**Kick-off: benchtop flash chromatograph with fraction collector**

Teaching and synthesis labs order from our catalogue, and they purify most samples by hand. They want one bench instrument that pumps a solvent gradient through a cartridge, watches the stream by UV at 254 nm and sorts it into tubes unattended. We plan 300 a year.

**Work**
- Mix from four solvents; deliver 100 mL/min at up to 7 bar.
- Choose among four cartridges without replumbing. Their lower ends measure up to 29 or 45 mm across.
- Fill 96 standard 25 x 150 mm tubes, 10 kg when full. Reach a neighbouring tube within 0.5 s, and send the stream to waste meanwhile.
- Carry four solvent bottles up to 140 mm across, 26 kg together, standing no more than 700 mm above the bench. A bottle knocked sideways with 50 N must stay in place.
- Runs are set on a built-in touch display, adjustable by hand from upright to 25 degrees back. It must not slip when an edge is pressed with 20 N.

**Place**
- Bench space 850 mm deep, 800 mm wide and 750 mm high without bottles; at most 42 kg dry, for two people to lift.
- 230 V supply, 200 W at most. IEC 61010-1 applies.

**Safety**
- Tubes must be open to the user, without a guard door. Nothing within reach may push harder than 100 N.
- Anything that reaches over the tubes must survive a hand leaning on it with 70 N.
- Leaks must not reach the electronics, and a leak inside must stop the pump. Tube holders must be earthed through 1 megohm or less.

We are an instrument maker with machining, fabrication and assembly, and regular outside suppliers for castings, mouldings, printed parts, springs, finishing, electronics and catalogue components.

The designer's answer:

**Ninety-six tubes within reach**

The tubes decide the footprint. In one ring at 26.6 mm pitch, 96 of them need a pitch circle of 96 x 26.6 / π = 813 mm, wider than the bench space. So I use a rectangular field: two trays, each with four racks of three by four tubes. The outer tube centres span 304 by 295 mm.

A gantry with a rail at each end of the field would be stiffer, but its second rail would stand where trays are lifted out and solvent is spilt. I choose one arm that reaches out through a slot in a narrow tower. It slides 376 mm from rear to front, and a nozzle runs 300 mm along it. That covers every tube, with about 2.5 mm to spare at the tightest ends. There is no vertical axis: the nozzle passes 8 mm above the rims.

The price is a cantilever. A hand's 70 N acts 430 mm from the rail, a moment of 30 N m. The arm is a downward-open aluminium channel, 32 x 23 mm, with a 6 mm roof and 2 mm walls. At the root the stress is about 25 N m / 510 mm³ = 50 MPa, well below yield for 6061-T6. The arm itself bends about 1.8 mm.

Two blocks on a 12 mm profile rail carry it. The moment tips the rail about its edge, 6 mm from the screws, so they must hold 30 / 0.006 = 5 kN. The blocks span 71 mm, where three M3 screws at 25 mm pitch take 1.7 kN each. With every second hole empty, one or two would take at least 2.5 kN, beyond the 2.3 kN yield of a stainless M3. Every hole gets a screw. Even so, at some positions only two lie under the blocks, and unless their neighbours help they too take 2.5 kN. The stainless screws must therefore give way to steel ones of class 8.8, which yield at 3.2 kN.

The rail stands on an 8 mm plate, screwed along one edge to a partition and along the other to a rail wall 75 mm away. Slots in the partition give 1 mm of levelling each way, or nearly 5 mm at the far tubes.

Both axes use 20-tooth pulleys and 2 mm pitch belts, 40 mm per turn. I estimate the moving mass at 1.1 kg; reaching 200 mm/s in 0.1 s takes about 2 N plus friction, against 26 N rated. A neighbouring tube 29 mm away takes 29/200 + 0.1 = 0.25 s. Even at full holding torque the arm pushes only 0.42 N m / 6.4 mm = 66 N, so it needs no door.

The arm's leads and two tubes run in a drag chain of 38 mm radius. Fixed at mid-travel, it needs 376/2 + 38π = 307 mm; I use 310.

**A steady stream at 7 bar**

A syringe would have to stop and refill. One piston would deliver for only half of each turn. I use two 10 mm plungers with a 10 mm stroke, driven half a turn apart by eccentrics. One turn gives 1.57 mL, so 100 mL/min takes 64 rpm.

At the relief valve's 8 bar a plunger feels 63 N. Its return spring adds 45 N at mid-stroke, so at a 5 mm throw the torque is at most 0.54 N m per piston. A 56 mm stepper through a 3:1 belt gives 1.5 N m. The cam also presses up to 5 mm off the piston's axis. A hardened crosshead in a 25 mm long lined bush takes that tilt, and the ceramic plunger and its seal are spared it. The crosshead fills the bush at both ends of the stroke.

Each stroke runs about 0.17 mL ahead of the mean flow. A damper of 0.2 mL per bar turns that into a swing of 0.8 bar, so 7 bar peaks near 7.4, under the relief setting.

Four solenoid valves make the gradient. Two bought four-way selectors choose the cartridge, and a three-way valve at the arm's root diverts to waste. The UV cell sits outside the detector box, opposite a mercury lamp that shines at 254 nm.

**Keeping solvent and boards apart**

The partition divides the tower into a wet bay and a dry bay. No tube enters the board's bay; those for the arm go round the rail wall, above a gutter. Gutter, drip tray and pump box each have a leak sensor that stops the pump. These vessels, the sump under the tubes and the bottle shelf are folded channels with end plates welded on, because a folded corner would leave a slit.

The trays stand on pressed feet, so spills run beneath them to the drain. The sump's paint is masked under each foot, which is to earth the racks through bed, ribs and base plate. Those are painted where they meet, so their joints need masking too; that isn't in the model yet.

**Bottles and display**

Bottles beside the machine would take bench width, so they go above it, on a shelf at 600 mm. A perforated plate 74 mm higher holds them, and a webbing strap goes over each bottle's shoulder and round plate and shelf. Thick posts stand on the deck's fence and thin ones on the deck.

With three bottles standing, a rim of 30 mm would hold 2.5 L, less than a large bottle, and solvent would run onto the detector. The rim is 60 mm high and holds 5 L.

With everything full, the rear foot on the tube side carries about 13 kg from the bottles, 5 from the tubes and an estimated 9 from the machine: 27 kg. A 70 N lean on the arm's tip adds up to 11 kg, which makes 38. That is too much for a foot rated for 28, so all four are of harder rubber, rated for 50.

The display hangs between two slotted stays. One knob clamps height and tilt, through friction bushes. A 20 N press at the lower edge, 124 mm from the pivot, makes 2.5 N m, and the display's own weight, an estimated 1.5 kg some 40 mm ahead of the pivot, adds 0.6. At a friction of 0.3 that takes about 660 N of clamp force, or 0.8 N m at an M6 knob.

**Making 300 a year**

Panels, trays and brackets are laser cut or punched, then folded, with clinch nuts where a nut can't be reached. Arm, carriage, rail plate and pump frame are milled from aluminium; posts, legs and rings are turned. Only the bowed front panel and the display housing justify moulds, and both get draft and even walls. Solvent parts are mostly 316 stainless, PTFE, PEEK or ceramic. Motors, rails, belts, valves, seals, supply, display and computer are bought.

**Assembly and service**

The pump is built and leak tested first. Ribs, base plate and legs follow, then board, rail wall and partition with its finished axis. The arm is built on the bench and levelled before the tower shell slides over it. Bed, boxes, deck, detector, display and shelf follow; tubes and leads go in before each space is closed.

A hatch reaches the board's plugs and fuse. Both lower boxes slide out forward once unscrewed and uncoupled at the rear. The lamp comes out with the detector's side plate.

**Against the targets**

- Bench space: met. Depth 742 mm with the display leaned furthest back, width under 720 mm with drain elbow and tubes, height 678 mm, against 850, 800 and 750.
- Mass: about 37 kg, an estimate; to be weighed.
- Four solvents, 100 mL/min, 7 bar: sized for it; flow and pulsation to be tested.
- Four cartridges, two of each size, and UV at 254 nm: provided; detection to be tested.
- 96 tubes: met. All 96 places are within reach, and the instrument comes with two sets of four racks, as one set holds only 48. Neighbouring tube in 0.5 s: 0.25 s by calculation, to be tested. At 200 mm/s the jump between trays would take about 0.7 s, too long; the nozzle makes it at 350 mm/s: 121/350 + 0.1 = 0.45 s, also to be tested.
- Bottles at 600 mm, with 700 allowed: met. Under the 50 N knock the rods reach about 100 MPa and the thin posts about 30; but from 90 mm above the plate the knock tilts a full 6.5 kg bottle (64 N x 70 mm / 50 N). One 140 mm across jams in its 144 mm hole at arccos(140/144) = 13.5 degrees, but a narrower one could fall. That is why each has its strap; a hit near the neck is to be tested.
- Display: upright to 30 degrees, but upright only after lifting it, because its lower edge hangs in front of the deck. Grip to be tested.
- 100 N push: met for a steady push, at 66 N; the impact of the moving arm is to be tested.
- 70 N lean: the arm holds, and so will the rail screws once they are of class 8.8; the rail blocks' moment rating is to be confirmed. With an estimated 3 to 4 mm of give in the mount, the nozzle sinks by up to 1.8 + 4 = 5.8 mm. From 5 mm above the rims it could touch them and break glass, so the rack floors sit low enough to leave 8.
- Leaks, earthing to 1 megohm (once the painted joints are masked) and IEC 61010-1: to be tested.
- Power: met. The 24 V side draws 3.4 A, or 82 W, from a 200 W supply. Even at 80% efficiency that is 103 W at the mains, under the 200 W limit.

Weak spots remain. The tube between diverter and nozzle keeps some of the last fraction, which runs into the next tube. This stays open: the diverter must move to the nozzle, or the tube get a narrower bore. There is no emergency stop; the front switch cuts the drives. Whether that is enough must be settled by the IEC 61010-1 risk assessment before release. The lamp contains mercury and needs separate disposal.

design.py (build123d, millimetres) builds the pieces and their assembly, and ends with product, the parts list, where each made piece names the folder of its shop programs. Its other words: bodies: what moves as one, the first standing still; joins: how the copies of a body hold; joints: a tree, each at 0 in the pose drawn; stops: copies that meet at the end of a range; couples: gears, screws, belts and cables; followers: pushed along until they touch; springs: their two ends; cables: drawn only; order: each copy with the way it comes from, and how far; show: about six seconds of the product at work; carries: the load of its use; yearly: how many are made in a year; spec: the ratings, loads, sizes and flows of such a product; drives: what moves each axis; tools: tool points with their payload. Part 1 of 6:

FILE: design.py
"""Benchtop flash chromatograph with a two-axis fraction collector.

x runs from the rear to the front, y from the bed's tip to the cartridge side, z up; the tower's slotted wall is y = 0.
The chassis panels share this datum. Every other piece has its own origin.
"""

import math
from functools import cache

from build123d import *


PITCH = {2: 0.4, 3: 0.5, 4: 0.7, 5: 0.8, 6: 1, 8: 1.25, 10: 1, 12: 1}  # M10 and M12 are fine threads
CLEAR = {2: 2.4, 3: 3.4, 4: 4.5, 5: 5.5, 6: 6.6, 8: 9}
CLINCH = {3: 4.2, 4: 5.4}  # holes of self-clinching nuts and standoffs
THIN, SHEET, PLATE = 1, 1.5, 2
EDGE_BREAK = 0.3  # cut on the edges of the arm and the bottle plate
UP, DOWN, FRONT, REAR, RIGHT, LEFT = (0, 0, 1), (0, 0, -1), (1, 0, 0), (-1, 0, 0), (0, 1, 0), (0, -1, 0)
BOTH = (-1, 1)

# Base
HALF = 228  # half the length of tower and bed
BASE_Z, BASE_HALF, BASE_LEFT, BASE_STEP = 135, 226, -175, 152
RIB_X, RIB_W, RIB_H, RIB_FROM, RIB_TO = 211, 30, 20, -380, 166
RIB_Z = BASE_Z + PLATE
BETWEEN_RIBS = 193
FOOT_D, FOOT_H, FOOT_PLATE, FOOT_STUD = (25, 21), 10, (23, 2), 18  # across at the leg and at the bench; its steel plate, across and thick
LEG_D, LEG_THREAD, LEG_Y = 24, FOOT_STUD + 2, (-163, 153)
LEGS = [(s * RIB_X, y) for s in BOTH for y in LEG_Y]
GROMMET, DECK_GROMMET, CELL_GROMMET = (25, 19, 31, 2), (20, 15, 25, 2), (8, 5, 12, 1.8)  # hole, bore, flange, its thickness
REAR_GROMMET, GUIDE_GROMMET, LEAD_GROMMET, WALL_GROMMET = (16, 12, 21, 2), (10, 7, 14, 2), (20, 15, 25, 2), (12, 8, 16, 2)
AIR_SLOT, AIR_SLOT_X, AIR_SLOT_Y = (28, 5), (-172, -138, 174), 141  # the room's air enters the wet bay here
SWEEP_X, SWEEP_Y = [-75 + 38 * k for k in range(6)], 119  # and the pump box's air here, under the drip tray
RIB_SCREW_Y = 40  # the base plate hangs on the ribs under the rail wall

# Tower
TOWER_W, TOWER_Z, DECK_Z = 168, RIB_Z + RIB_H, 395
SLOT_X, SLOT_Z = (-215.5, 207), (312, 346)
SHELL_SCREW_Y = (14, 130)
LIP = 16  # flanges that take the deck
COVER_SCREW_X = (-150, 0, 150)
COVER_SCREW_Y = 159
PANEL_Z, PANEL_EDGE, PANEL_CROWN, PANEL_WALL = (134, 392), 6, 12, 2.5
PLINTH, PLINTH_Z = 8, (174, 182)
PANEL_FILLET, PANEL_ROOT = PANEL_WALL / 2, 0.6  # inside, between the walls and at the roots of bosses and pocket
PANEL_BOSSES = [(y, z) for y in (45, 123) for z in (245, 370)]
SWITCH_Y, SWITCH_Z, DATA_Z, SWITCH_X = 133, 215, 193, 237.5
ROCKER_CUT, DATA_CUT = (13, 19.2), (15, 10)
KEYPAD_X, KEYPAD_Z, KEYPAD_SIZE, KEYPAD_ARCH = -192, 338, (68, 44), (12, 7)
PORTS_X, PORTS_Z, PORTS_PITCH, PORTS_SCREWS = -53, 368, 11, 58
STRIP_STANDOFF = 50
PLUG_Y, PLUG_Z = 128, {"detector": 305, "pump": 255, "screen": 216, "supply": 182}
DSUB = {25: (47, 38.5), 15: (33.3, 24.7), 9: (25, 16.5)}  # D-sub shells B, A and E: screw pitch, shell length
PLUG_WAYS = {"detector": 25, "pump": 15, "screen": 9}  # no lead fits another's socket
TUBE_EXIT, BAY_FAN_AT = (152, 285), (141, 362)  # y and z on the rear wall

# Partition and what it carries
WALL_Y, WALL_HALF = 104, 223.5
WALL_BACK = WALL_Y + PLATE
WALL_SCREW_X, WALL_SCREW_Y = (-184, -130, 0, 70, 184), 93
LEAD_PASS, TUBE_PASS = (-203, 205), (196, 223.5)
FOAM_T, FOAM_LAND, FOAM_SQUEEZE = 6, 6, 1.4  # the 4.4 that stand beyond the partition's edge are squeezed by a third
SELECTOR_X, SELECTOR_Z, SELECTOR_SQUARE = (40, 105), 215, 31
BOARD_X, BOARD_Z, BOARD_SIZE, BOARD_T, BOARD_STANDOFF = -85, 210, (180, 110), 1.6, 12
CARRIER_Y, CARRIER_FOOT, CARRIER_SCREWS = 50, 72, [(-145, 63), (-25, 63)]
BOARD_Y = CARRIER_Y + BOARD_STANDOFF
FUSE_AT = (-69.25, -31)
HATCH, HATCH_SCREWS = (186, 114), [(u, v) for u in (-100, 100) for v in (-35, 35)]
BOARD_HOLES = [(u, v) for u in (-85, 0, 85) for v in (-50, 50)]
BOARD_PLUGS = {"supply": (-66, -44), "switch": (-52.5, -44), "pump": (-29, -44), "detector": (14, -44), "screen": (32, -44), "keypad": (48, -44), "leak": (59, -44), "fan": (69, -44),
               "arm": (-60, 44), "carriage": (-28, 44), "home": (-13, 44), "inlet": (30, 44), "outlet": (62, 44)}
DRIP_X, DRIP_Y, DRIP_Z, DRIP_LIP = (-100, 140), (115, 147), (140, 160), (165, 170)
DRIP_FOOT, DRIP_SCREW = 13, (8, 11.5)
LEAK_SCREW_H = 15  # from a tray's floor to its sensor's screw
LEAK_SCREW_Z = DRIP_Z[0] + THIN + LEAK_SCREW_H

# Rail wall: it carries the rail plate's other edge, and parts the board's bay from the chain's lane
RAIL_WALL_Y, RAIL_WALL_X, RAIL_WALL_FOOT = 27, (-225.5, 178), 47
RAIL_WALL_BACK = RAIL_WALL_Y + PLATE
RAIL_WALL_SCREWS = [(x, 39) for x in (-140, 0, 140)]
ARM_LEAD_PASS = (62, 255)
GUTTER_HALF, GUTTER_Y, GUTTER_Z, GUTTER_RIMS = 221, (2.5, RAIL_WALL_Y), 165, (177, 187)
GUTTER_SCREW_X, GUTTER_SENSOR_X, GUTTER_SCREW_Z = (-200, -60, 160), 75, GUTTER_Z + THIN + LEAK_SCREW_H

# Bed, trays and racks
BED_TOP, BED_BOTTOM, BED_SEAM, BED_END = 175, 134, -177, -385
TRAY_X, TRAY_Y = 23, (-88, -296)
POCKET_L, POCKET_W, POCKET_LUG_X, POCKET_LUG_Y, TRAY_PLAY = 341, 156, (70, 128), 58, 0.5
FINGER_W, FINGER_X, FINGER_DROP = 84, (192.5, 218), 14  # the recess under each front handle
APRON_RELIEF, SEAM_APRON = (196, 2), 10
SUMP_Z, SUMP_Y, SUMP_LAND = 139, (-374, -10), 1.5
PILLAR_D, PILLAR_Y = 12, (-30, -142, -205, -355)
DRAIN_X, DRAIN_Z, DRAIN_BORE, DRAIN_BOSS_D, DRAIN_BOSS_L = 184, 144, 7, 14, 8  # the bore is level with the sump's floor
TRAY_FOOT, TRAY_FEET = (8, 8, 1), [(x, y) for x in (-110, 110) for y in (-50, 50)]  # spills run under the tray
EARTH_SPOT_D, EARTH_SPOTS = 16, [(TRAY_X + x, middle + y) for middle in TRAY_Y for x, y in TRAY_FEET]  # the sump is bare under each foot, which earths trays and racks
TRAY_Z = SUMP_Z + SHEET + TRAY_FOOT[2]
TRAY_L, TRAY_W, TRAY_LEDGE, TRAY_LEDGE_H, TRAY_H, RIM_TAB = 336, 146, 13, 62, 76, 11
HANDLE_H, HANDLE_L, HANDLE_W, HANDLE_RIB = 59, 28, 124, (96, 8, 2)
TRAY_WINDOW = (280, 72)
RACK_W, RACK_L, RACK_H, RACK_PITCH = 81, 124, 111, 83.5
RACK_Z = TRAY_Z + THIN
RACK_X = [(k - 1.5) * RACK_PITCH for k in range(4)]
RACK_GUIDE_H, RACK_FLOOR_H = 65, 7
RACK_WINDOW, RACK_WINDOW_H, RACK_TAB, RACK_CURL = 40, (61, 101), 20, 3
RACK_FOOT, RACK_PLAY = 9, 0.2
TUBE_D, TUBE_L, TUBE_HOLE, TUBE_SEAT, TUBE_PITCH = 25, 150, 25.6, 15, (26.6, 29)  # 25 x 150 culture tubes
TUBE_Z = RACK_Z + RACK_FLOOR_H + THIN - TUBE_D / 2 + math.sqrt(TUBE_D**2 - TUBE_SEAT**2) / 2
PIN_D, PIN_H, PIN_Y = 4, 5, (66.5, 79)

# Lower boxes
BOX_L, BOX_W, BOX_Z, BOX_TOP = 392, 139, 16, 133
PUMP_BOX_Y, SUPPLY_BOX_Y = 66.5, -76.5
BOX_FLOOR = BOX_Z + SHEET
BOX_SCREW_X, BOX_SCREW_Z, BOX_END_SCREW = (-180, 0, 180), 128.5, 50
BOX_FOOT_H = 5  # uncoupled at the rear and unscrewed, a box stands on its feet and slides out between the legs
LID_SCREWS = [(x, y) for x in (-172, 172) for y in (-45, 45)]
BOX_FEET = [(x, y) for x in (-175, 175) for y in (-54, 54)]
LOUVRE, LOUVRE_Z, LOUVRE_X = (46, 10, 4), 73, [84 - 25 * k for k in range(11)]
UNION_Y, UNION_Z = (12, 32), 104
REAR_UNIONS = [(34, 112), (14, 112)]  # to the inlet selector, and waste from the diverter
CLIP_X, CLIP_Z, BOX_SENSOR_X = (110, -10, -120), 112, 135  # on the pump box's inner wall
SEAL_WASHER = (4.1, 9, 1)  # under the screws in the pump box's floor
PUMP_PLUG = (118, 100)  # y and z on the rear wall
GRADIENT_Y, GRADIENT_Z, GRADIENT_PITCH = 56, 50, 22
MIXER, DAMPER, DAMPER_SCREWS = (140, 52), (162, 106), 28
SUPPLY_X, SUPPLY_HOLES = 50, [(x, y) for x in (-75, 75) for y in (-25, 25)]
FAN_AT, INLET_AT, INLET_CUT, OUTLET_AT = (-112, 80), (-60, 62), (27.5, 47.5), (-27, 98)
EARTH_AT, BOND_AT = (-130, -30), (-130, -100)  # earth studs of the box and of the base plate

# Deck
DECK_T, DECK_X, DECK_Y, DECK_SKIRT = 3, (-234, 236), (-122, 292), 24
DECK_TOP = DECK_Z + DECK_T
FENCE_TOP, FENCE_END = 436, 156
NOTCH_W, NOTCH_Y = 66, 172
RING_X, RING_Y, RING_HOLE, RING_FLANGE = (184, 104, 22, -122, -192), 215, 52, 68
RING_PLATE_T, WIDE_RING, NARROW_RING = 3, (58, 46), (44, 30)  # neck and bore, for 40 and 25 series cartridges
DECK_TUBE_HOLE, DECK_LEAD_HOLE = (-65, 138), (145, 138)
DECK_SCREWS = {"shell": [(s * 219, y) for s in BOTH for y in (35, 116)] + [(120, 9)],
               "partition": [(-130, 116), (130, 116)], "cover": [(x, COVER_SCREW_Y) for x in COVER_SCREW_X]}

# Posts and shelf
POST_X, POST_Y, POST_D, ROD_D = (-220, 81), (DECK_Y[0], 75), 25, 12
POST_FOOT, POST_BOLT_Z, POST_SPOT, POST_THREAD = 411, 425, 1.5, 16
SHELF_X, SHELF_Y, SHELF_Z, SHELF_RIM = (-424, 168), (-142, 95), 598, 60
BOTTLE_PLATE_Z, BOTTLE_D, BOTTLE_PLATE_R = 674, 144, 8
BOTTLES = [(-337 + 143 * k, (-65, -3)[k % 2]) for k in range(4)]
STRAP, STRAP_BESIDE = (20, 2), 30  # width and double thickness; it passes beside the bottle's neck
RODS = [(x, y) for y in POST_Y for x in POST_X]

# Detector
DETECTOR_X, DETECTOR_Y, DETECTOR_Z = (-212, 31), (-106, 62), (406, 587)
DETECTOR_FEET = [(x, y) for x in (-190, 8) for y in (-85, 42)]
DETECTOR_SCREW_X, DETECTOR_SCREW_Z = (-183, -106, -25), 419
DETECTOR_PLUG, DETECTOR_LIP, DETECTOR_TUCK = (-78, 526), 10, 6.5
CELL_X, CELL_Z, CELL_SCREWS, CELL_PILOT, CELL_LEAD = -65, 499, 30, 12, 50
MOUNT_W, MOUNT_T, MOUNT_FOOT, MOUNT_SCREWS = 64, 12, 410, 40
MOUNT_RELIEF = (14, 2.5)  # for the grommet
LAMP_HOUSE_L, LAMP_FLANGE, LAMP_THREAD, LAMP_BARREL = 70, 6, 12, 20
LENS_D, LENS_T, LENS_SEAT, REFERENCE_Z = 8, 2, 4, 32
BALLAST_AT, AMPLIFIER_AT, MODULE_SCREWS = (-40, -50), (-150, -25), 80

# Screen. Its own frame has x across, y up and z toward the operator, from the middle of the housing's rim.
SCREEN_W, SCREEN_H, SCREEN_D, SCREEN_WALL, SCREEN_Y = 274, 213, 55, 3.5, 12
WINDOW, BEVEL, BEVEL_DEPTH = (212, 160), 14, 6
RECESS_H, RECESS_D, RECESS = 104, 22, 2
SHUT_OFF = 4  # degrees of lean where the mould's core shuts on its cavity
RUN_OUT_L, RUN_OUT_ANGLE = 5, 25  # each recess leaves the lower corner by a facet with that lean
PIVOT = (198, 486.5)  # x and z of the clamp rod
PIVOT_UP, PIVOT_BEHIND, SCREEN_TILT = 17.5, 13, 24
STAY_LEAN, STAY_SLOT, STAY_SLOT_W, STAY_W, STAY_X = 28, 68, 10, 22, (183, 210.5)
STAY_INSIDE, STAY_T, EAR_OUTSIDE, SPACER_D = 135.6, 3, 131.6, 10
STAND_SCREWS, STAND_FOOT = [(x, SCREEN_Y + s * 120) for x in (174, 202) for s in BOTH], 166
DISPLAY_Z, DISPLAY_BOSS_Z, BACK_Z = 46, 40, 8.5
DISPLAY_HOLES = [(x, y) for x in (-123, 123) for y in (-75, 75)]
COMPUTER_AT, COMPUTER_HOLES = (0, 20), [(x, y) for x in (-68, 68) for y in (-46, 46)]
SCREEN_GROMMET = (-30, -55)

# Arm carriage axis
ARM_X, X_ENDS = -161, (-198.5, 177.5)  # the arm's middle as it stands, and at its stops
RAIL_PLATE_Z, RAIL_PLATE_T, RAIL_PLATE_HALF, RAIL_PLATE_LEFT = 281, 8, 223.5, 22
RAIL_Z, RAIL_Y = RAIL_PLATE_Z + RAIL_PLATE_T, 78
RAIL_PLATE_SCREW_X, RAIL_PLATE_EAR = (-180, -90, 0, 90, 165), 179.5
RAIL_PLATE_SCREWS = [(x, RAIL_PLATE_Z + RAIL_PLATE_T / 2) for x in RAIL_PLATE_SCREW_X]
LEVEL_TRAVEL = 2  # slots in the partition raise or lower the nozzle by nearly 5 at the far row
X_RAIL = dict(length=447, width=12, height=8, pitch=25, holes=18, screw=3, head=6, sink=4.5, top=13, gap=3, block=(34.7, 27), square=(15, 20), deep=3.5)
X_RAIL_SCREWS = [(k - (X_RAIL["holes"] - 1) / 2) * X_RAIL["pitch"] for k in range(X_RAIL["holes"])]  # one in every hole
X_BELT_Y, X_MOTOR_X, X_IDLER_X = 45, 202, -208
CARRIAGE_X, CARRIAGE_Y, CARRIAGE_WALL = (-25, 46), (30, 94), 6.5
CARRIAGE_Z, CARRIAGE_RELIEF, CARRIAGE_FLOOR, LUG_X = RAIL_Z + X_RAIL["top"], 308, 313, 9
PAD_Y, LIP_Y, LIP_H = RAIL_Y - 15, RAIL_Y + X_RAIL["block"][1] / 2, 2  # the carriage's lip bears on the blocks' datum sides
BLOCK_X = (-7.5, 28.5)
BLOCK_SCREWS = [(x + u * 7.5, RAIL_Y + v * 10) for x in BLOCK_X for u in BOTH for v in BOTH]
X_SENSOR = (-196, 308)
FLAG_L, FLAG_W, FLAG_T = 25, 8, 0.2  # white on the black carriage; the home switch sees it all the way to the rear stop
CLAMP_L, CLAMP_H, CLAMP_T, CLAMP_SCREWS, CLAMP_BITE = 12.5, 14, 4.5, 9.2, 0.05
TOOTH_GAP, TOOTH_DEEP = 1.5, 0.75
IDLER_SPACER, IDLER_W, IDLER_TRAVEL = 7, 9, 3

# Energy chain in the lane under the slot. Its bend rolls between x = -182 and 6.
CHAIN_L, CHAIN_R, CHAIN_OUTSIDE, CHAIN_INSIDE = 310, 38, (20, 11), (15, 7)
CHAIN_Y, CHAIN_Z, CHAIN_FIXED, CHAIN_MOVING = 13, 218, 8, 18  # the moving end is measured from the arm's middle
CHAIN_END, CHAIN_TONGUE, CHAIN_HOLES = 8, 24, (12, 20)
GUIDE_X, GUIDE_EDGE, GUIDE_SCREW_X, GUIDE_SCREW_Z = (-215, 35), 4, (-180, -90, 0), 207
MAST_X, MAST_Y, MAST_SCREWS = (19, 39), (27, 45), [(24, 39), (34, 39)]

# Arm and nozzle axis
ARM_W, ARM_Z, ARM_H, ARM_TIP, ARM_ROOT = 32, 316, 23, -362, 82
ARM_TOP = ARM_Z + ARM_H
TIP_WALL, TIP_LUG_X, TIP_LUG_H, TIP_R = 4, (0, 7), 1.5, 3
CHANNEL_R = 6.5
ARM_WALL, CEILING = 2, ARM_TOP - 6
Y_MOTOR_Y, Y_IDLER_Y = 37, -343
ROOT_T, ROOT_LEFT = 4, 8
ROOT_SCREWS = [(x, y) for x in (CARRIAGE_X[0] + CARRIAGE_WALL / 2, CARRIAGE_X[1] - CARRIAGE_WALL / 2) for y in (38, 75)]
ARM_SCREW_Y = (14, 62, 74)
DOWEL_D, DOWEL_L, DOWEL_SEAT, DOWEL_TIGHT, DOWEL_PLAY = 3, 10, 7, 0.02, 0.02  # they square the arm to its carriage
ARM_DOWELS, CARRIAGE_DOWELS = [(-9, 14), (-9, 74)], [(x, 56.5) for x, _ in ROOT_SCREWS[::2]]
DOWEL_SLOT = (DOWEL_D + 0.8, DOWEL_D + 0.04)  # the second dowel of each pair stands in a slot that points at the first
DOWEL_HOLES, DOWEL_SLOTS = [ARM_DOWELS[0], CARRIAGE_DOWELS[0]], [(ARM_DOWELS[1], RIGHT), (CARRIAGE_DOWELS[1], FRONT)]
ROOT_PASS, ROOT_PASS_D = (28.5, 62), 10  # the home switch's lead goes down here
LEAD_BUSH, LEAD_BUSH_TIGHT = (8, 5.5, 15, 1), 0.08  # bore, length, flange and its thickness
ROOT_NOTCH = (18.5, 31)  # for the chain's mast
Y_RAIL = dict(length=324, width=7, height=4.8, pitch=15, holes=22, screw=2, head=4.2, sink=2.3, top=8, gap=1.5, block=(22.5, 17), square=(8, 12), deep=2.5)
Y_RAIL_X, Y_RAIL_Y = 4, -171
Y_RAIL_SCREWS = [Y_RAIL_Y - 157.5 + 45 * k for k in range(8)]
NOZZLE_BLOCK_Y, Y_ENDS = -105, (-21, -321)  # the rail block's middle as it stands, and at its stops
NOZZLE_BLOCK_Z, NOZZLE_BLOCK_H, NOZZLE_REACH, NOZZLE_PORT = CEILING - Y_RAIL["top"], 16, 21, 11.5
NOZZLE_BLOCK_X, NOZZLE_BLOCK_HALF, NOZZLE_EAR, NOZZLE_EAR_H = (-12.5, 13), 10, (-28, -17), 3
PORT_THREAD, PORT_FLOOR = 6.5, 8.5  # M6 flat-bottom port
SLIT_X, SLIT_W, SLIT_H, SLIT_LEAD, SLIT_GAP = 6, 0.8, 7, 0.5, 1.4  # grips the belt
STOP_D = 5
Y_STOPS = [(10.3, y + s * (Y_RAIL["block"][0] + STOP_D) / 2) for y, s in zip(Y_ENDS, (1, -1))]
Y_SENSOR = (-9.5, -29)
CEILING_HOLES = [(Y_RAIL_X, y) for y in Y_RAIL_SCREWS] + Y_STOPS + [Y_SENSOR]
CEILING_THREAD, CEILING_CORE = 4.1, 4.7  # M2; the drill's point stays 0.8 under the arm's top
VALVE_D, VALVE_X, VALVE_Y, VALVE_Z = 25.4, (-16, 14, 34), -26, 363
VALVE_COLLAR, VALVE_HEAD_D, VALVE_CAP_D, VALVE_END = 5, 22, 16, 42
VALVE_SCREW_X, BRACKET_Y, BRACKET_SCREWS = (20, 30), -12.5, [(-8, -46), (8, -46)]
GUIDE_HOLE = (23.5, 326)  # at the front stop its tubes and lead stay 2.5 short of the slot's end
TUBE_CLIP_SCREW, TUBE_CLIP_TURN = (-4, -76), -15  # the nozzle's loop starts here, low and turned to the rear

# Pump. Its own frame has its origin on the camshaft, midway between the pistons.
PUMP_AT = (-20, 52, 70)
PISTON_Y, PISTON_D, THROW = 22, 10, 5
FRAME_X, FRAME_HALF, FRAME_Z, FRAME_WINDOW = (-32, 64), 44, (-34.5, 22), (25, 34)
FRAME_SCREWS = [(x, y) for x in (32, 56) for y in (-38, 38)]
CROSSHEAD_D, CROSSHEAD_L, PISTON_L, PLUNGER_SEAT, PLUNGER_PLAY = 18, 38, 70, 10, 0.04
CROSSHEAD_PLAY, SKIRT_D, SKIRT_FROM, SKIRT_CORNER = 0.03, 15.6, 20, 1.2  # the spring lies in the crosshead's skirt
LINER_D, LINER_L, LINER_FROM, LINER_TIGHT = 20, 25, 26.5, 0.04  # ISO 3547 bush; the crosshead never leaves any of its length
HEAD_D, HEAD_L, HEAD_FLAT, HEAD_SCREWS, HEAD_PORT = 40, 40, 17, 31, 27
BUSH_D, BUSH_L, BUSH_PLAY, SEAL_D, SEAL_L = 23, 12, 0.3, 15, 4
SEAL_LEAD, SEAL_LEAD_ANGLE = 1.5, 20
SEAL_MOUTH = SEAL_D + 2 * SEAL_LEAD * math.tan(math.radians(SEAL_LEAD_ANGLE))  # 0.7 wider than the seal's free lip
WEEP_Z, WEEP_D, WEEP_GROOVE = 7, 3, (3, 1)  # what passes a seal drips out here, ahead of the bearings
MAIN_BEARING, CAM_BEARING = (10, 26, 8, 15.1), (25, 37, 7, 28.8)  # 6000 and 6805: bore, outside, width, inner ring
TIGHT, SEAT_D = 0.012, 10.01  # interference of the larger bearing seats; the camshaft's seats, m5
CAM_SEAT, CAM_COLLAR, CAM_COLLAR_D, CAM_BORE, CAM_LEAD, LEAD_IN = 7.5, 8, 28, 12.02, 0.3, 0.5
CAM_PIN_Y = PISTON_Y - CAM_BEARING[2] / 2 - CAM_COLLAR / 2
SHAFT_Y, SHAFT_D, SHAFT_BODY, PULLEY_Y, SHAFT_FLAT = (-44, 68), 9.99, 11.99, 48, 4.5
PUMP_MOTOR_X = -87.93  # a 300 mm belt on 20 and 60 teeth
CRADLE_T, CRADLE_X = 3, (-128, 88)
MOUNTS = [(x, y) for x, w in ((-108, 28), (78, 39)) for y in (-w, w)]
INDEX_AT = (22, 0)
SPRING_WIRE, SPRING_D, SPRING_COILS, SPRING_FREE = 1.5, 15, 8, 41
SPRING_FROM = CAM_BEARING[1] / 2 + SKIRT_FROM
SPRING_L = FRAME_X[1] - 2 - SPRING_FROM

# Bought drive parts
NEMA_14 = dict(side=35, length=34, square=26, hole=3, deep=4.5, pilot=22, boss=2, shaft=5, reach=22)
NEMA_17 = dict(side=42.3, length=40, square=31, hole=3, deep=4.5, pilot=22, boss=2, shaft=5, reach=24)
NEMA_23 = dict(side=56.4, length=56, square=47.14, hole=5.1, deep=5, pilot=38.1, boss=1.6, shaft=8, reach=21)
GT2 = dict(pitch=2, width=6, back=0.376, land=0.254, depth=0.7, root=0.65, tip=0.3, face=7, flange=1, hub=7)
HTD3 = dict(pitch=3, width=9, back=0.8, land=0.381, depth=1.15, root=1, tip=0.45, face=10.3, flange=1.2, hub=7.5)
SMALL_TEETH, LARGE_TEETH = 20, 60
FAN_60 = dict(side=60, deep=25, square=50, hole=4.3, bore=57, hub=31, arm=3, blade=18)
FAN_40 = dict(side=40, deep=10, square=32, hole=3.5, bore=37.4, hub=21, arm=2, blade=9)
CAP_HEAD = {2: (3.8, 2, 1.5), 3: (5.5, 3, 2.5), 4: (7, 4, 3), 5: (8.5, 5, 4), 6: (10, 6, 5)}  # ISO 4762: across, high, key
BUTTON_HEAD = {3: (5.7, 1.65, 2), 4: (7.6, 2.2, 2.5), 6: (10.5, 3.3, 4), 8: (14, 4.4, 5)}  # ISO 7380
NUT = {4: (7, 3.2), 8: (13, 6.8)}  # ISO 4032: across flats, high
LOCK_NUT = {3: (5.5, 2.4, 4), 4: (7, 3.2, 5), 5: (8, 4.7, 6.2)}  # ISO 10511: across flats, hexagon, high
CLINCH_BODY = {3: (6.3, 1.5), 4: (7.9, 2)}
WASHER = {3: (3.2, 7, 0.5), 4: (4.3, 9, 0.8), 6: (6.4, 12, 1.6)}  # ISO 7089
P_CLIP_W, P_CLIP_T, P_CLIP_LEGS, BUNDLE_D, TUBE_CLIP_D = 10, 1.2, 2.6, 8, 3


# ---------------------------------------------------------------- features

LOW = (Align.CENTER, Align.CENTER, Align.MIN)
ACROSS = {"X": lambda u, v, w: Vector(w, u, v), "Y": lambda u, v, w: Vector(u, w, v), "Z": lambda u, v, w: Vector(u, v, w)}


def aim(point, way, x=None):
    """A place at the point with its z along the way."""
    return Location(Plane(origin=point, x_dir=x or (RIGHT if abs(way[0]) > 0.9 else FRONT), z_dir=way))


def block(xs, ys, zs, mode=Mode.ADD):
    with Locations((min(xs), min(ys), min(zs))):
        Box(abs(xs[1] - xs[0]), abs(ys[1] - ys[0]), abs(zs[1] - zs[0]), align=(Align.MIN,) * 3, mode=mode)


def boss(points, way, d, length, mode=Mode.ADD):
    with Locations(*[aim(p, way) for p in points]):
        Cylinder(d / 2, length, align=LOW, mode=mode)


def drill(points, way, d, depth):
    boss(points, way, d, depth, Mode.SUBTRACT)


def tap(points, way, size, depth):
    """A blind thread, with the core hole two pitches deeper."""
    drill(points, way, size, depth)
    drill(points, way, size - PITCH[size], depth + 2 * PITCH[size])


def prism(axis, points, lo, hi, mode=Mode.ADD, radius=0):
    """An outline across the axis, extruded from lo to hi."""
    face = Face(Wire.make_polygon([ACROSS[axis](u, v, lo) for u, v in points]))
    extrude(face.fillet_2d(radius, face.vertices()) if radius else face, amount=hi - lo, dir=ACROSS[axis](0, 0, 1), mode=mode)


def window(axis, centre, size, lo, hi, radius=0, mode=Mode.SUBTRACT):
    prism(axis, [(centre[0] + a * size[0] / 2, centre[1] + b * size[1] / 2) for a, b in ((-1, -1), (1, -1), (1, 1), (-1, 1))], lo, hi, mode, radius)


def slot(places, length, width, depth, mode=Mode.SUBTRACT):
    """Round-ended slots along each place's x, cut along its z."""
    for place in places:
        with BuildSketch(Plane(place)) as outline:
            SlotOverall(length, width)
        extrude(outline.sketch, amount=depth, mode=mode)


def turned(points):
    """A profile of (radius, z), revolved about z."""
    revolve(Face(Wire.make_polygon([(r, 0, z) for r, z in points])), Axis.Z)


def round_off(part, points, radius):
    """Rounds the edges whose middles lie at the points."""
    fillet([part.edges().sort_by(lambda e: (e.center() - Vector(p)).length)[0] for p in points], radius)


def fold(axis, points, lo, hi, t, radius=None):
    """Sheet bent along a line of points, from lo to hi on the axis. The metal lies left of the line; the inside radius is t if none is given."""
    points, sides, radius = [Vector(p) for p in points], [], radius or t
    ways = [(b - a).normalized() for a, b in zip(points, points[1:])]
    left = [Vector(-w.Y, w.X) for w in ways]
    place = lambda p: ACROSS[axis](p.X, p.Y, lo)
    for side in (0, t):
        start, edges = points[0] + left[0] * side, []
        last = start
        for k, corner in enumerate(points[1:-1]):
            turn = math.atan2(ways[k].cross(ways[k + 1]).Z, ways[k].dot(ways[k + 1]))
            reach = radius + t if turn > 0 else -radius
            centre = corner - ways[k] * abs(reach * math.tan(turn / 2)) + left[k] * reach
            a, middle, b = (centre + n.normalized() * (side - reach) for n in (left[k], left[k] + left[k + 1], left[k + 1]))
            edges += [Edge.make_line(place(last), place(a)), Edge.make_three_point_arc(place(a), place(middle), place(b))]
            last = b
        end = points[-1] + left[-1] * side
        sides.append((place(start), place(end), [*edges, Edge.make_line(place(last), place(end))]))
    (a0, a1, one), (b0, b1, other) = sides
    extrude(Face(Wire([*one, Edge.make_line(a1, b1), *other, Edge.make_line(a0, b0)])), amount=hi - lo, dir=ACROSS[axis](0, 0, 1))


def pan(xs, ys, z0, z1, t):
    """A floor with four walls, for dry boxes. The long walls run on past the short ones to cover the corners."""
    fold("X", [(ys[0], z1), (ys[0], z0), (ys[1], z0), (ys[1], z1)], xs[0] + 2 * t, xs[1] - 2 * t, t)
    fold("Y", [(xs[0], z1), (xs[0], z0), (xs[1], z0), (xs[1], z1)], ys[0] + 2 * t, ys[1] - 2 * t, t)
    for y in (ys[0], ys[1] - t):
        block(xs, (y, y + t), (z0 + 2.5 * t, z1))


def countersink(points, way, d, lead):
    """A lead-in at the mouth of a bore."""
    with Locations(*[aim(p, way) for p in points]):
        Cone(d / 2 + lead, d / 2, lead, align=LOW, mode=Mode.SUBTRACT)


def formed(places, hood, t):
    """Presses a form up out of the sheet's top face at each place."""
    with Locations(*places):
        add(hood)
    with Locations(*[p * Pos(0, 0, -t) for p in places]):
        add(hood, mode=Mode.SUBTRACT)


def emboss(length, width, height):
    with BuildPart() as form:
        with BuildSketch():
            SlotOverall(length + 2 * height, width + 2 * height) if length > width else Circle(width / 2 + height)
        extrude(amount=height, taper=45)
    return form.part


def louvre(length, width, height):
    a, b, c, d = [(u * length / 2, v * width / 2, 0) for u, v in ((-1, -1), (1, -1), (1, 1), (-1, 1))]
    e, f = [(u * (length / 2 - height), -width / 2, height) for u in BOTH]
    return Solid(Shell([Face(Wire.make_polygon(p)) for p in ((d, c, b, a), (a, b, f, e), (b, c, f), (c, d, e, f), (d, a, e))]))


def square(pitch, centre=(0, 0)):
    return [(centre[0] + u * pitch / 2, centre[1] + v * pitch / 2) for u in BOTH for v in BOTH]


def at_z(points, z):
    return [(x, y, z) for x, y in points]


def at_y(points, y):
    return [(x, y, z) for x, z in points]


def at_x(points, x):
    return [(x, y, z) for y, z in points]


def seats(points, way):
    """Places for screws and the like: the way points out of the work."""
    return [aim(p, way) for p in points]


def dsub_cut_out(pins, y, z, lo, hi):
    """Panel cut-out of an upright D-sub socket in a rear wall."""
    pitch, shell = DSUB[pins]
    window("X", (y, z), (10, shell + 1.5), lo, hi, 2)
    drill([(lo, y, z + s * pitch / 2) for s in BOTH], FRONT, 3.2, hi - lo)


# ---------------------------------------------------------------- base and tower

LID_PLACES = [(x, middle + y) for middle in (PUMP_BOX_Y, SUPPLY_BOX_Y) for x, y in LID_SCREWS]
PILLARS = [(s * RIB_X, y) for y in PILLAR_Y for s in BOTH]
SHELL_SCREWS = [(s * RIB_X, y) for s in BOTH for y in SHELL_SCREW_Y]
DRIP_MIDDLE = sum(DRIP_Y) / 2
DRIP_SCREWS = [(x + s * DRIP_SCREW[0], DRIP_MIDDLE + v * DRIP_SCREW[1]) for x, s in zip(DRIP_X, BOTH) for v in BOTH]
STRIP_HOLES = [(PORTS_X + s * PORTS_SCREWS / 2, PORTS_Z) for s in BOTH]
GUIDE_SCREWS = [(x, GUIDE_SCREW_Z) for x in GUIDE_SCREW_X]
GUTTER_SCREWS = [(x, GUTTER_SCREW_Z) for x in GUTTER_SCREW_X]
RIB_SCREWS = [(s * RIB_X, RIB_SCREW_Y) for s in BOTH]
MOTOR_LEAD_PASS = (X_BELT_Y, RAIL_PLATE_Z - 27)


def make_base_plate():
    with BuildPart() as plate:
        fold("X", [(BASE_LEFT, BASE_Z), (BASE_STEP, BASE_Z), (BASE_STEP, TOWER_Z - PLATE), (RIB_TO, TOWER_Z - PLATE)], -BETWEEN_RIBS, BETWEEN_RIBS, PLATE)
        block((-BASE_HALF, BASE_HALF), (BASE_LEFT, BASE_STEP - 7), (BASE_Z, RIB_Z))
        for s in BOTH:  # ears under the ribs
            block((s * (RIB_X - RIB_W / 2), s * BASE_HALF), (0, RIB_TO), (BASE_Z, RIB_Z))
        drill(at_z(LEGS, BASE_Z), UP, CLEAR[6], PLATE)
        drill(at_z([(x, WALL_SCREW_Y) for x in WALL_SCREW_X] + CARRIER_SCREWS + RAIL_WALL_SCREWS, BASE_Z), UP, CLEAR[4], PLATE)
        drill(at_z(RIB_SCREWS, BASE_Z), UP, CLINCH[4], PLATE)
        drill(at_z(PILLARS[:4] + SHELL_SCREWS, BASE_Z), UP, 9, PLATE)  # for the heads of the bed and shell screws
        drill(at_z(LID_PLACES, BASE_Z), UP, CLINCH[3], PLATE)
        drill(at_z([BOND_AT], BASE_Z), UP, 4, PLATE)
        drill(at_z(DRIP_SCREWS, BASE_Z), UP, 3, PLATE)
        slot([Pos(x, AIR_SLOT_Y, BASE_Z) for x in AIR_SLOT_X] + [Pos(x, SWEEP_Y, BASE_Z) for x in SWEEP_X], *AIR_SLOT, PLATE)
        drill([(x, COVER_SCREW_Y + 1, TOWER_Z) for x in COVER_SCREW_X], DOWN, CLEAR[3], PLATE)
    return plate.part


def make_bed_rib():
    with BuildPart() as rib:
        window("Y", (0, RIB_H / 2), (RIB_W, RIB_H), RIB_FROM, RIB_TO, 3, Mode.ADD)
        window("Y", (0, RIB_H / 2), (RIB_W - 2 * PLATE, RIB_H - 2 * PLATE), RIB_FROM, RIB_TO, 1)
        drill([(0, y, 0) for y in LEG_Y], UP, CLEAR[6], PLATE)
        drill([(0, y, RIB_H) for y in LEG_Y], DOWN, 11, PLATE)  # for the leg screws' heads
        drill([(0, y, RIB_H) for y in PILLAR_Y + SHELL_SCREW_Y], DOWN, CLEAR[4], PLATE)
        drill([(0, y, 0) for y in PILLAR_Y + SHELL_SCREW_Y], UP, 9, PLATE)  # for the heads of the bed and shell screws
        drill([(0, RIB_SCREW_Y, 0)], UP, CLEAR[4], PLATE)
        drill([(0, RIB_SCREW_Y, RIB_H)], DOWN, 9, PLATE)  # for the rib screw's head
    return rib.part


def bar(d, length, edge=0.5):
    turned([(0, 0), (d / 2 - edge, 0), (d / 2, edge), (d / 2, length - edge), (d / 2 - edge, length), (0, length)])


def make_leg():
    with BuildPart() as leg:
        bar(LEG_D, BASE_Z - FOOT_H, 1)
        tap([(0, 0, 0)], UP, 6, LEG_THREAD)
        tap([(0, 0, BASE_Z - FOOT_H)], DOWN, 6, LEG_THREAD)
    return leg.part


def make_tower_shell():
    back = TOWER_W - SHEET - 0.3
    with BuildPart() as shell:
        fold("Z", [(-HALF, back), (-HALF, 0), (HALF, 0), (HALF, back)], TOWER_Z + 5, DECK_Z - 5, SHEET)
        block((4.5 - HALF, HALF - 4.5), (0, SHEET), (TOWER_Z, DECK_Z - 5))
        fold("X", [(LIP, DECK_Z), (0, DECK_Z), (0, SLOT_Z[1])], LIP + 8 - HALF, HALF - LIP - 8, SHEET)
        for s in BOTH:
            fold("Y", [(s * HALF, SLOT_Z[1]), (s * HALF, DECK_Z), (s * (HALF - LIP), DECK_Z)][::s], 22, 124, SHEET)
            fold("Y", [(s * (HALF - 25), TOWER_Z), (s * HALF, TOWER_Z), (s * HALF, SLOT_Z[0])][::s], 6, 140, SHEET)
            block((s * HALF, s * (HALF - SHEET)), (143, back), (TOWER_Z, SLOT_Z[0]))
            block((s * HALF, s * (HALF - SHEET)), (127, back), (SLOT_Z[0], DECK_Z))
        block(SLOT_X, (0, SHEET), SLOT_Z, Mode.SUBTRACT)
        block((-HALF, LIP - HALF), (POST_Y[1] - 8, POST_Y[1] + 8), (DECK_Z - 5, DECK_Z), Mode.SUBTRACT)  # clears the rear post's screw
        drill(at_z(DECK_SCREWS["shell"], DECK_Z), DOWN, CLINCH[3], SHEET)
        drill(at_z(SHELL_SCREWS, TOWER_Z), UP, CLINCH[4], SHEET)
        drill(at_x(PANEL_BOSSES, HALF), REAR, CLEAR[3], SHEET)
        window("X", (SWITCH_Y, (SWITCH_Z + DATA_Z) / 2 + 3), (22, 46), HALF - SHEET, HALF, 3)
        for name, pins in PLUG_WAYS.items():
            dsub_cut_out(pins, PLUG_Y, PLUG_Z[name], -HALF, SHEET - HALF)
        drill([(-HALF, PLUG_Y, PLUG_Z["supply"])], FRONT, 16.2, SHEET)
        drill(at_x([TUBE_EXIT], -HALF), FRONT, REAR_GROMMET[0], SHEET)
        drill(at_x(square(FAN_40["square"], BAY_FAN_AT), -HALF), FRONT, CLEAR[3], SHEET)
        slot([aim((-HALF, BAY_FAN_AT[0], BAY_FAN_AT[1] + 6 * k), FRONT) for k in range(-2, 3)], 25, 4, SHEET)  # the wet bay's air leaves here
    return shell.part


def make_side_cover():
    with BuildPart() as cover:
        fold("X", [(BASE_STEP, TOWER_Z), (TOWER_W, TOWER_Z), (TOWER_W, DECK_Z), (BASE_STEP, DECK_Z)], -BETWEEN_RIBS, BETWEEN_RIBS, SHEET)
        block((-HALF, HALF), (TOWER_W - SHEET, TOWER_W), (TOWER_Z + 5, DECK_Z - 5))
        for s in BOTH:
            block((s * (BETWEEN_RIBS + 2), s * HALF), (TOWER_W - SHEET, TOWER_W), (TOWER_Z, DECK_Z))
        drill(at_z(DECK_SCREWS["cover"], DECK_Z), DOWN, CLINCH[3], SHEET)
        drill([(x, COVER_SCREW_Y + 1, TOWER_Z) for x in COVER_SCREW_X], UP, CLINCH[3], SHEET)
        window("Y", (PORTS_X, PORTS_Z), (47, 25), TOWER_W - SHEET, TOWER_W, 2)
        drill([(KEYPAD_X, TOWER_W, KEYPAD_Z)], LEFT, 8, SHEET)
    return cover.part


def make_partition():
    with BuildPart() as wall:  # screens the board and the arm's drive from the valves and fittings
        fold("X", [(WALL_Y - 20, RIB_Z), (WALL_BACK, RIB_Z), (WALL_BACK, DECK_Z - PLATE), (WALL_BACK + 18, DECK_Z - PLATE)], -BETWEEN_RIBS, BETWEEN_RIBS, PLATE)
        block((-WALL_HALF, WALL_HALF), (WALL_Y, WALL_BACK), (TOWER_Z + 8, DECK_Z - 8))
        drill([(x, WALL_SCREW_Y, RIB_Z) for x in WALL_SCREW_X], UP, CLINCH[4], PLATE)
        drill(at_z(DECK_SCREWS["partition"], DECK_Z), DOWN, CLINCH[3], PLATE)
        drill(at_y([LEAD_PASS], WALL_Y), RIGHT, LEAD_GROMMET[0], PLATE)
        drill(at_y([TUBE_PASS], WALL_Y), RIGHT, WALL_GROMMET[0], PLATE)
        slot([aim(p, RIGHT, UP) for p in at_y(RAIL_PLATE_SCREWS, WALL_Y)], CLEAR[4] + LEVEL_TRAVEL, CLEAR[4], PLATE)
        drill(at_y(STRIP_HOLES, WALL_Y), RIGHT, CLEAR[3], PLATE)
        window("Y", (BOARD_X, BOARD_Z), HATCH, WALL_Y, WALL_BACK, 2)
        drill([(BOARD_X + u, WALL_Y, BOARD_Z + v) for u, v in HATCH_SCREWS], RIGHT, CLINCH[3], PLATE)
        drill([(x, WALL_Y, SELECTOR_Z) for x in SELECTOR_X], RIGHT, 35, PLATE)
        drill(at_y([p for x in SELECTOR_X for p in square(SELECTOR_SQUARE, (x, SELECTOR_Z))], WALL_Y), RIGHT, CLEAR[3], PLATE)
        drill(at_y([X_SENSOR], WALL_Y), RIGHT, 2, PLATE)
        drill([(X_SENSOR[0] - 12, WALL_Y, X_SENSOR[1])], RIGHT, 5, PLATE)
    return wall.part


def seal_outline():
    """x and y are the machine's x and z."""
    bite, land, rib = FOAM_SQUEEZE, FOAM_LAND, RIB_X - RIB_W / 2
    side, foot, head = HALF - SHEET + bite, TOWER_Z + SHEET - bite, DECK_Z - SHEET + bite
    outside = [(rib + bite, RIB_Z), (rib + bite, foot - SHEET), (HALF - 25, foot - SHEET), (HALF - 25, foot), (side, foot),
               (side, head), (HALF - LIP, head), (HALF - LIP, head + SHEET), (BETWEEN_RIBS, head + SHEET)]
    inside = [(BETWEEN_RIBS, DECK_Z - 8 - land), (WALL_HALF - land, DECK_Z - 8 - land), (WALL_HALF - land, TOWER_Z + 8 + land), (BETWEEN_RIBS - land, TOWER_Z + 8 + land), (BETWEEN_RIBS - land, RIB_Z)]
    return outside + inside


def make_partition_seal():
    """Closed-cell foam, drawn free; it shuts the partition's end against rib, shell and deck."""
    with BuildPart() as seal:
        prism("Z", seal_outline(), 0, FOAM_T, radius=0.5)
    return seal.part


def make_rail_wall():
    rear, front = RAIL_WALL_X
    flat, under = front - 3 * PLATE, RAIL_PLATE_Z - LEVEL_TRAVEL / 2
    with BuildPart() as wall:  # the tubes run round its return, and never enter the board's bay
        fold("Z", [(-BETWEEN_RIBS, RAIL_WALL_Y), (front, RAIL_WALL_Y), (front, WALL_Y - 0.5)], RIB_Z + 3 * PLATE, under, PLATE)
        fold("X", [(RAIL_WALL_Y, RAIL_Z), (RAIL_WALL_Y, RIB_Z), (RAIL_WALL_FOOT, RIB_Z)], -BETWEEN_RIBS, flat, PLATE)
        block((rear, -BETWEEN_RIBS), (RAIL_WALL_Y, RAIL_WALL_BACK), (TOWER_Z + 5, RAIL_Z))
        drill(at_z(RAIL_WALL_SCREWS, RIB_Z), UP, CLINCH[4], PLATE)
        drill(at_y(RAIL_PLATE_SCREWS, RAIL_WALL_Y), RIGHT, CLEAR[4], PLATE)
        drill(at_y(GUIDE_SCREWS + [(GUTTER_SENSOR_X, GUTTER_SCREW_Z)], RAIL_WALL_Y), RIGHT, CLEAR[3], PLATE)
        drill(at_y(GUTTER_SCREWS, RAIL_WALL_Y), RIGHT, CLINCH[3], PLATE)
        drill(at_y([ARM_LEAD_PASS], RAIL_WALL_Y), RIGHT, WALL_GROMMET[0], PLATE)
        drill(at_x([MOTOR_LEAD_PASS], front), REAR, WALL_GROMMET[0], PLATE)
    return wall.part


def make_gutter():
    """A channel under the whole of the chain's lane; a plate is welded tight to each end."""
    (left, right), (low, high) = GUTTER_Y, GUTTER_RIMS
    with BuildPart() as gutter:
        fold("X", [(left, low), (left, GUTTER_Z), (right, GUTTER_Z), (right, high)], -GUTTER_HALF, GUTTER_HALF, THIN)
        drill(at_y(GUTTER_SCREWS + [(GUTTER_SENSOR_X, GUTTER_SCREW_Z)], right), LEFT, CLEAR[3], THIN)
    return gutter.part


def end_plate(end, ys, height, t):
    """It closes a channel of sheet t, whose underside is y = 0; a half-open corner takes the weld."""
    block(ys, (t / 2, height), (0, t))
    round_off(end, [(y, t / 2, t / 2) for y in ys], 2 * t)


def make_gutter_end():
    with BuildPart() as end:
        end_plate(end, GUTTER_Y, GUTTER_RIMS[0] - GUTTER_Z, THIN)
    return end.part


def make_hatch_cover():
    with BuildPart() as cover:
        window("Z", (0, 0), [v + 8 for v in HATCH], 0, PLATE, 3, Mode.ADD)
        for at in HATCH_SCREWS:
            window("Z", at, (12, 14), 0, PLATE, 2, Mode.ADD)
        drill(at_z(HATCH_SCREWS, 0), UP, CLEAR[3], PLATE)
    return cover.part


def make_board_carrier():
    length, height = [v + 6 for v in BOARD_SIZE]
    with BuildPart() as carrier:  # the board's plugs, fuse and trimmers face the hatch
        fold("X", [(CARRIER_Y, BOARD_Z + height / 2), (CARRIER_Y, RIB_Z), (CARRIER_FOOT, RIB_Z)], BOARD_X - length / 2, BOARD_X + length / 2, PLATE)
        drill([(BOARD_X + u, CARRIER_Y, BOARD_Z + v) for u, v in BOARD_HOLES], RIGHT, CLINCH[3], PLATE)
        drill(at_z(CARRIER_SCREWS, RIB_Z), UP, CLINCH[4], PLATE)
    return carrier.part


def make_drip_tray():
    (inner, outer), (floor, rim) = DRIP_Y, DRIP_Z
    with BuildPart() as tray:  # lies under the selectors; its lip reaches under the port strip
        fold("X", [(inner, rim), (inner, floor), (outer, floor), (outer, rim + 1), DRIP_LIP], *DRIP_X, THIN)
    return tray.part


def make_drip_tray_end():
    """x = 0 is welded to the tray; z = 0 stands on the base plate."""
    half = (DRIP_Y[1] - DRIP_Y[0]) / 2
    with BuildPart() as end:
        fold("Y", [(0, DRIP_Z[1] - RIB_Z), (0, 0), (DRIP_FOOT, 0)], -half, half, THIN)
        drill([(DRIP_SCREW[0], s * DRIP_SCREW[1], 0) for s in BOTH], UP, CLEAR[3], THIN)
        drill([(0, 0, LEAK_SCREW_Z - RIB_Z)], FRONT, CLEAR[3], THIN)
    return end.part

def above_rim(edges):
    return [edge for edge in edges if edge.bounding_box().min.Z > 1]


def panel_body(wall=0):
    """The front panel's outside, or with a wall its room. x runs across, y up from the floor, z out from the tower."""
    half, (bottom, top), deep = TOWER_W / 2, PANEL_Z, PANEL_EDGE + PANEL_CROWN + PLINTH
    with BuildPart() as body:
        for y, edge in ((bottom, PLINTH), (PLINTH_Z[0] - wall / 2, PLINTH), (PLINTH_Z[1] - wall / 2, 0), (top, 0)):
            z = PANEL_EDGE + edge - wall
            with BuildSketch(Plane.XZ.offset(-y)):
                with BuildLine():
                    ThreePointArc((-half, z), (0, z + PANEL_CROWN), (half, z))
                    Polyline((half, z), (half, -1), (-half, -1), (-half, z))
                make_face()
        loft(ruled=True)
        with BuildSketch():
            with Locations((0, (bottom + top) / 2)):
                RectangleRounded(TOWER_W - 0.4 - 2 * wall, top - bottom - 0.4 - 2 * wall, 2 if wall else 4)
        extrude(amount=deep + 1, taper=1.5, mode=Mode.INTERSECT)
        creases = above_rim(body.edges().filter_by(GeomType.CIRCLE).filter_by(lambda e: e.length > half))
        fillet(creases if wall else max(creases, key=lambda e: e.center().Y), PANEL_WALL)  # no notch where the plinth begins
    return body.part


def switch_pocket(grow=0):
    """The flat pocket of the rocker and the data socket."""
    with BuildPart() as pocket:
        with BuildSketch(Plane.XY.offset(SWITCH_X - HALF - grow)):
            with Locations((SWITCH_Y - TOWER_W / 2, (SWITCH_Z + DATA_Z) / 2 + 2)):
                RectangleRounded(20 + 2 * grow, 43 + 2 * grow, 1 + grow)
        extrude(amount=12, taper=-2)
    return pocket.part


def panel_room():
    with BuildPart() as room:
        add(panel_body(PANEL_WALL))
        fillet(above_rim(e for face in room.faces().filter_by(lambda f: abs(f.normal_at().Z) < 0.1) for e in face.edges()), PANEL_FILLET)
        add(switch_pocket(PLATE), mode=Mode.SUBTRACT)
        fillet([e for e in room.edges(Select.NEW) if e.bounding_box().min.Z > SWITCH_X - HALF - PLATE + 0.5], PANEL_ROOT)
        bosses = [(y - TOWER_W / 2, z, 0) for y, z in PANEL_BOSSES]
        with Locations(*bosses):
            Cone(2.9, 3.05, 16, align=LOW, mode=Mode.SUBTRACT)
        fillet(above_rim(room.edges(Select.LAST)), PANEL_ROOT)
        with Locations(*bosses):
            Cone(1.2, 1.07, 13.5, align=LOW)
    return room.part


def make_front_panel():
    with BuildPart() as panel:
        add(panel_body())
        add(panel_room(), mode=Mode.SUBTRACT)
        add(switch_pocket(), mode=Mode.SUBTRACT)
        for z, size in ((SWITCH_Z, ROCKER_CUT), (DATA_Z, DATA_CUT)):
            window("Z", (SWITCH_Y - TOWER_W / 2, z), size, SWITCH_X - HALF - PLATE, SWITCH_X - HALF)
    return panel.part


def make_controller_board():
    with BuildPart() as board:
        window("Z", (0, 0), BOARD_SIZE, 0, BOARD_T, 0, Mode.ADD)
        drill(at_z(BOARD_HOLES, 0), UP, 3.2, BOARD_T)
        drill(at_z([FUSE_AT], 0), UP, 2.7, BOARD_T)  # the fuse holder's peg
    return board.part


# ---------------------------------------------------------------- bed, trays and racks


def bed(ys, middle, aprons):
    """A bed's skin with the opening of its tray. aprons: the lower edge of the flange at each end, or None."""
    line = [(ys[1], aprons[1])] if aprons[1] else []
    fold("Y", [(HALF, BED_BOTTOM), (HALF, BED_TOP), (-HALF, BED_TOP), (-HALF, BED_BOTTOM)], ys[0] + 2 * SHEET, ys[1] - 2 * SHEET * bool(aprons[1]), SHEET)
    fold("X", [*line, (ys[1], BED_TOP), (ys[0], BED_TOP), (ys[0], aprons[0])], 2 * SHEET - HALF, HALF - 2 * SHEET, SHEET)
    for s in BOTH:
        block((s * HALF, s * (HALF - SHEET)), ys, (BED_BOTTOM, BED_TOP - 2.5 * SHEET))
    near, far, end, lug = POCKET_W / 2, TRAY_W / 2 + TRAY_PLAY, TRAY_L / 2 + TRAY_PLAY, POCKET_LUG_X  # lugs on all four sides locate the tray
    quarter = [(end, POCKET_LUG_Y), (POCKET_L / 2, POCKET_LUG_Y + 8), (POCKET_L / 2, near), (lug[1] + 12, near), (lug[1], far), (lug[0], far), (lug[0] - 12, near)]
    side = quarter + [(-x, y) for x, y in quarter[::-1]]
    prism("Z", [(TRAY_X + s * x, middle + s * y) for s in BOTH for x, y in side], BED_TOP - SHEET, BED_TOP, Mode.SUBTRACT, 3)
    tip, root = FINGER_X
    block((TRAY_X, root + 2), (middle - FINGER_W / 2, middle + FINGER_W / 2), (BED_TOP - SHEET, BED_TOP), Mode.SUBTRACT)
    fold("Y", [(root + 3, BED_TOP), (root, BED_TOP), (tip, BED_TOP - FINGER_DROP)], middle + SHEET - FINGER_W / 2, middle - SHEET + FINGER_W / 2, SHEET)  # it slopes into the sump


def make_inner_bed():
    with BuildPart() as skin:
        bed((BED_SEAM, -0.3), TRAY_Y[0], (BED_TOP - SEAM_APRON, None))
    return skin.part


def make_outer_bed():
    with BuildPart() as skin:
        bed((BED_END, BED_SEAM - 0.5), TRAY_Y[1], (BED_BOTTOM, BED_TOP - SEAM_APRON))
        block((SHEET + 0.2 - HALF, HALF - SHEET - 0.2), (BED_END, BED_END + SHEET), (BED_BOTTOM, BED_TOP - 2.5 * SHEET))
        half, rise = APRON_RELIEF
        prism("Y", [(-half, BED_BOTTOM), (half, BED_BOTTOM), (half - rise, BED_BOTTOM + rise), (rise - half, BED_BOTTOM + rise)], BED_END, BED_END + SHEET, Mode.SUBTRACT)
        drill([(DRAIN_X, BED_END, DRAIN_Z)], RIGHT, 11, SHEET)
    return skin.part


SUMP_X = [TRAY_X + s * (POCKET_L / 2 + SHEET) for s in BOTH]


def make_sump():
    """One channel under both trays; a plate is welded tight to each end."""
    (rear, front), top = SUMP_X, BED_TOP - SHEET
    with BuildPart() as sump:
        fold("Y", [(rear, top), (rear, SUMP_Z), (front, SUMP_Z), (front, top)], *SUMP_Y, SHEET)
        block(SUMP_X, (BED_SEAM - 4.5, BED_SEAM + 4), (top - SEAM_APRON, top), Mode.SUBTRACT)
        for y in TRAY_Y:
            block((TRAY_X, front), (y - FINGER_W / 2, y + FINGER_W / 2), (top - FINGER_DROP - 1, top), Mode.SUBTRACT)
    return sump.part


def sump_end():
    block(SUMP_X, (SUMP_Z - SUMP_LAND, BED_TOP - SHEET), (0, SHEET))


def make_sump_end():
    with BuildPart() as end:
        sump_end()
    return end.part


def make_drain_end():
    with BuildPart() as end:
        sump_end()
        drill([(DRAIN_X, DRAIN_Z, 0)], UP, DRAIN_BORE + 1, SHEET)
    return end.part


def make_bed_pillar():
    with BuildPart() as pillar:
        bar(PILLAR_D, BED_TOP - SHEET - TOWER_Z)
        drill([(0, 0, 0)], UP, 4, BED_TOP - TOWER_Z)
    return pillar.part


def make_drain_boss():
    with BuildPart() as drain:
        bar(DRAIN_BOSS_D, DRAIN_BOSS_L, 0.3)
        drill([(0, 0, 0)], UP, 10, DRAIN_BOSS_L)
    return drain.part


# The pins on the floor locate these racks, those on the ledges wider ones.
TRAY_PINS = [(x, s * y, z) for x in RACK_X for s in BOTH for y, z in zip(PIN_Y, (THIN, TRAY_LEDGE_H + THIN))]
HANDLE_RIBS = [(s * (TRAY_L + HANDLE_L + 2) / 2, 0, HANDLE_H + THIN) for s in BOTH]


def make_tray():
    x, y, out = TRAY_L / 2, TRAY_W / 2, TRAY_W / 2 + TRAY_LEDGE
    long_side = [(y, 0), (y, TRAY_LEDGE_H), (out, TRAY_LEDGE_H), (out, TRAY_H)]
    end = [(x, 0), (x, HANDLE_H), (x + HANDLE_L, HANDLE_H)]
    with BuildPart() as tray:
        fold("X", [(-u, v) for u, v in long_side[::-1]] + long_side, 4 - x, x - 4, THIN)
        for s in BOTH:
            block((-x, x), (s * y, s * (y - THIN)), (4, TRAY_LEDGE_H - 3))
            fold("Z", [(s * x, s * (out - RIM_TAB)), (s * x, s * out), (-s * x, s * out), (-s * x, s * (out - RIM_TAB))], TRAY_LEDGE_H + 4, TRAY_H, THIN)
            block((s * (x - 4), s * (x - 6)), (-HANDLE_W / 2, HANDLE_W / 2), (0, THIN))
        fold("Y", [(-u, v) for u, v in end[::-1]] + end, -HANDLE_W / 2, HANDLE_W / 2, THIN)
        round_off(tray, [(s * (x + HANDLE_L), v * HANDLE_W / 2, HANDLE_H) for s in BOTH for v in BOTH], 5)
        window("Z", (0, 0), TRAY_WINDOW, 0, THIN, 5)
        drill(TRAY_PINS, DOWN, PIN_D, THIN)
        formed(seats(at_z(TRAY_FEET, 0), DOWN), emboss(*TRAY_FOOT), THIN)
        formed([aim(p, UP, RIGHT) for p in HANDLE_RIBS], emboss(*HANDLE_RIB), THIN)
    return tray.part


TUBE_GRID = [(i * TUBE_PITCH[0], (j - 1.5) * TUBE_PITCH[1]) for i in (1, 0, -1) for j in (3, 2, 1, 0)]


def make_rack_frame():
    y, (sill, head), gap = RACK_L / 2, RACK_WINDOW_H, PIN_D + 2 * RACK_PLAY
    toe = y + RACK_FOOT
    with BuildPart() as rack:
        fold("X", [(toe, THIN), (y, THIN), (y, RACK_H), (-y, RACK_H), (-y, THIN), (-toe, THIN)], -RACK_W / 2, RACK_W / 2, THIN)
        slot([aim((0, s * toe, 0), UP, RIGHT) for s in BOTH], 2 * (toe - PIN_Y[0]) + gap, gap, THIN)  # the notches sit on the tray's pins
        drill(at_z(TUBE_GRID, RACK_H), DOWN, TUBE_HOLE, THIN)
        window("Y", (0, (sill + head) / 2), (RACK_WINDOW, head - sill), -y, THIN - y)
        round_off(rack, [(s * RACK_WINDOW / 2, -y, sill) for s in BOTH], 6)
        tab = [(-y, head + 3), (-y, head - 4), (2 - y - RACK_TAB, head - 5), (-3 - y - RACK_TAB, head - 12)]
        fold("X", tab, 1.5 - RACK_WINDOW / 2, RACK_WINDOW / 2 - 1.5, THIN, RACK_CURL)  # finger tab
        for x in BOTH:  # slots for plug welds on the two plates
            for z in (RACK_GUIDE_H, RACK_FLOOR_H):
                window("Y", (x * 30, z + THIN / 2), (10, 1.2), -y, y)
    return rack.part


def rack_plate(hole):
    window("Z", (0, 0), (RACK_W, RACK_L - 2 * THIN), 0, THIN, 0, Mode.ADD)
    drill(at_z(TUBE_GRID, 0), UP, hole, THIN)


def make_rack_guide():
    with BuildPart() as guide:
        rack_plate(TUBE_HOLE)
    return guide.part
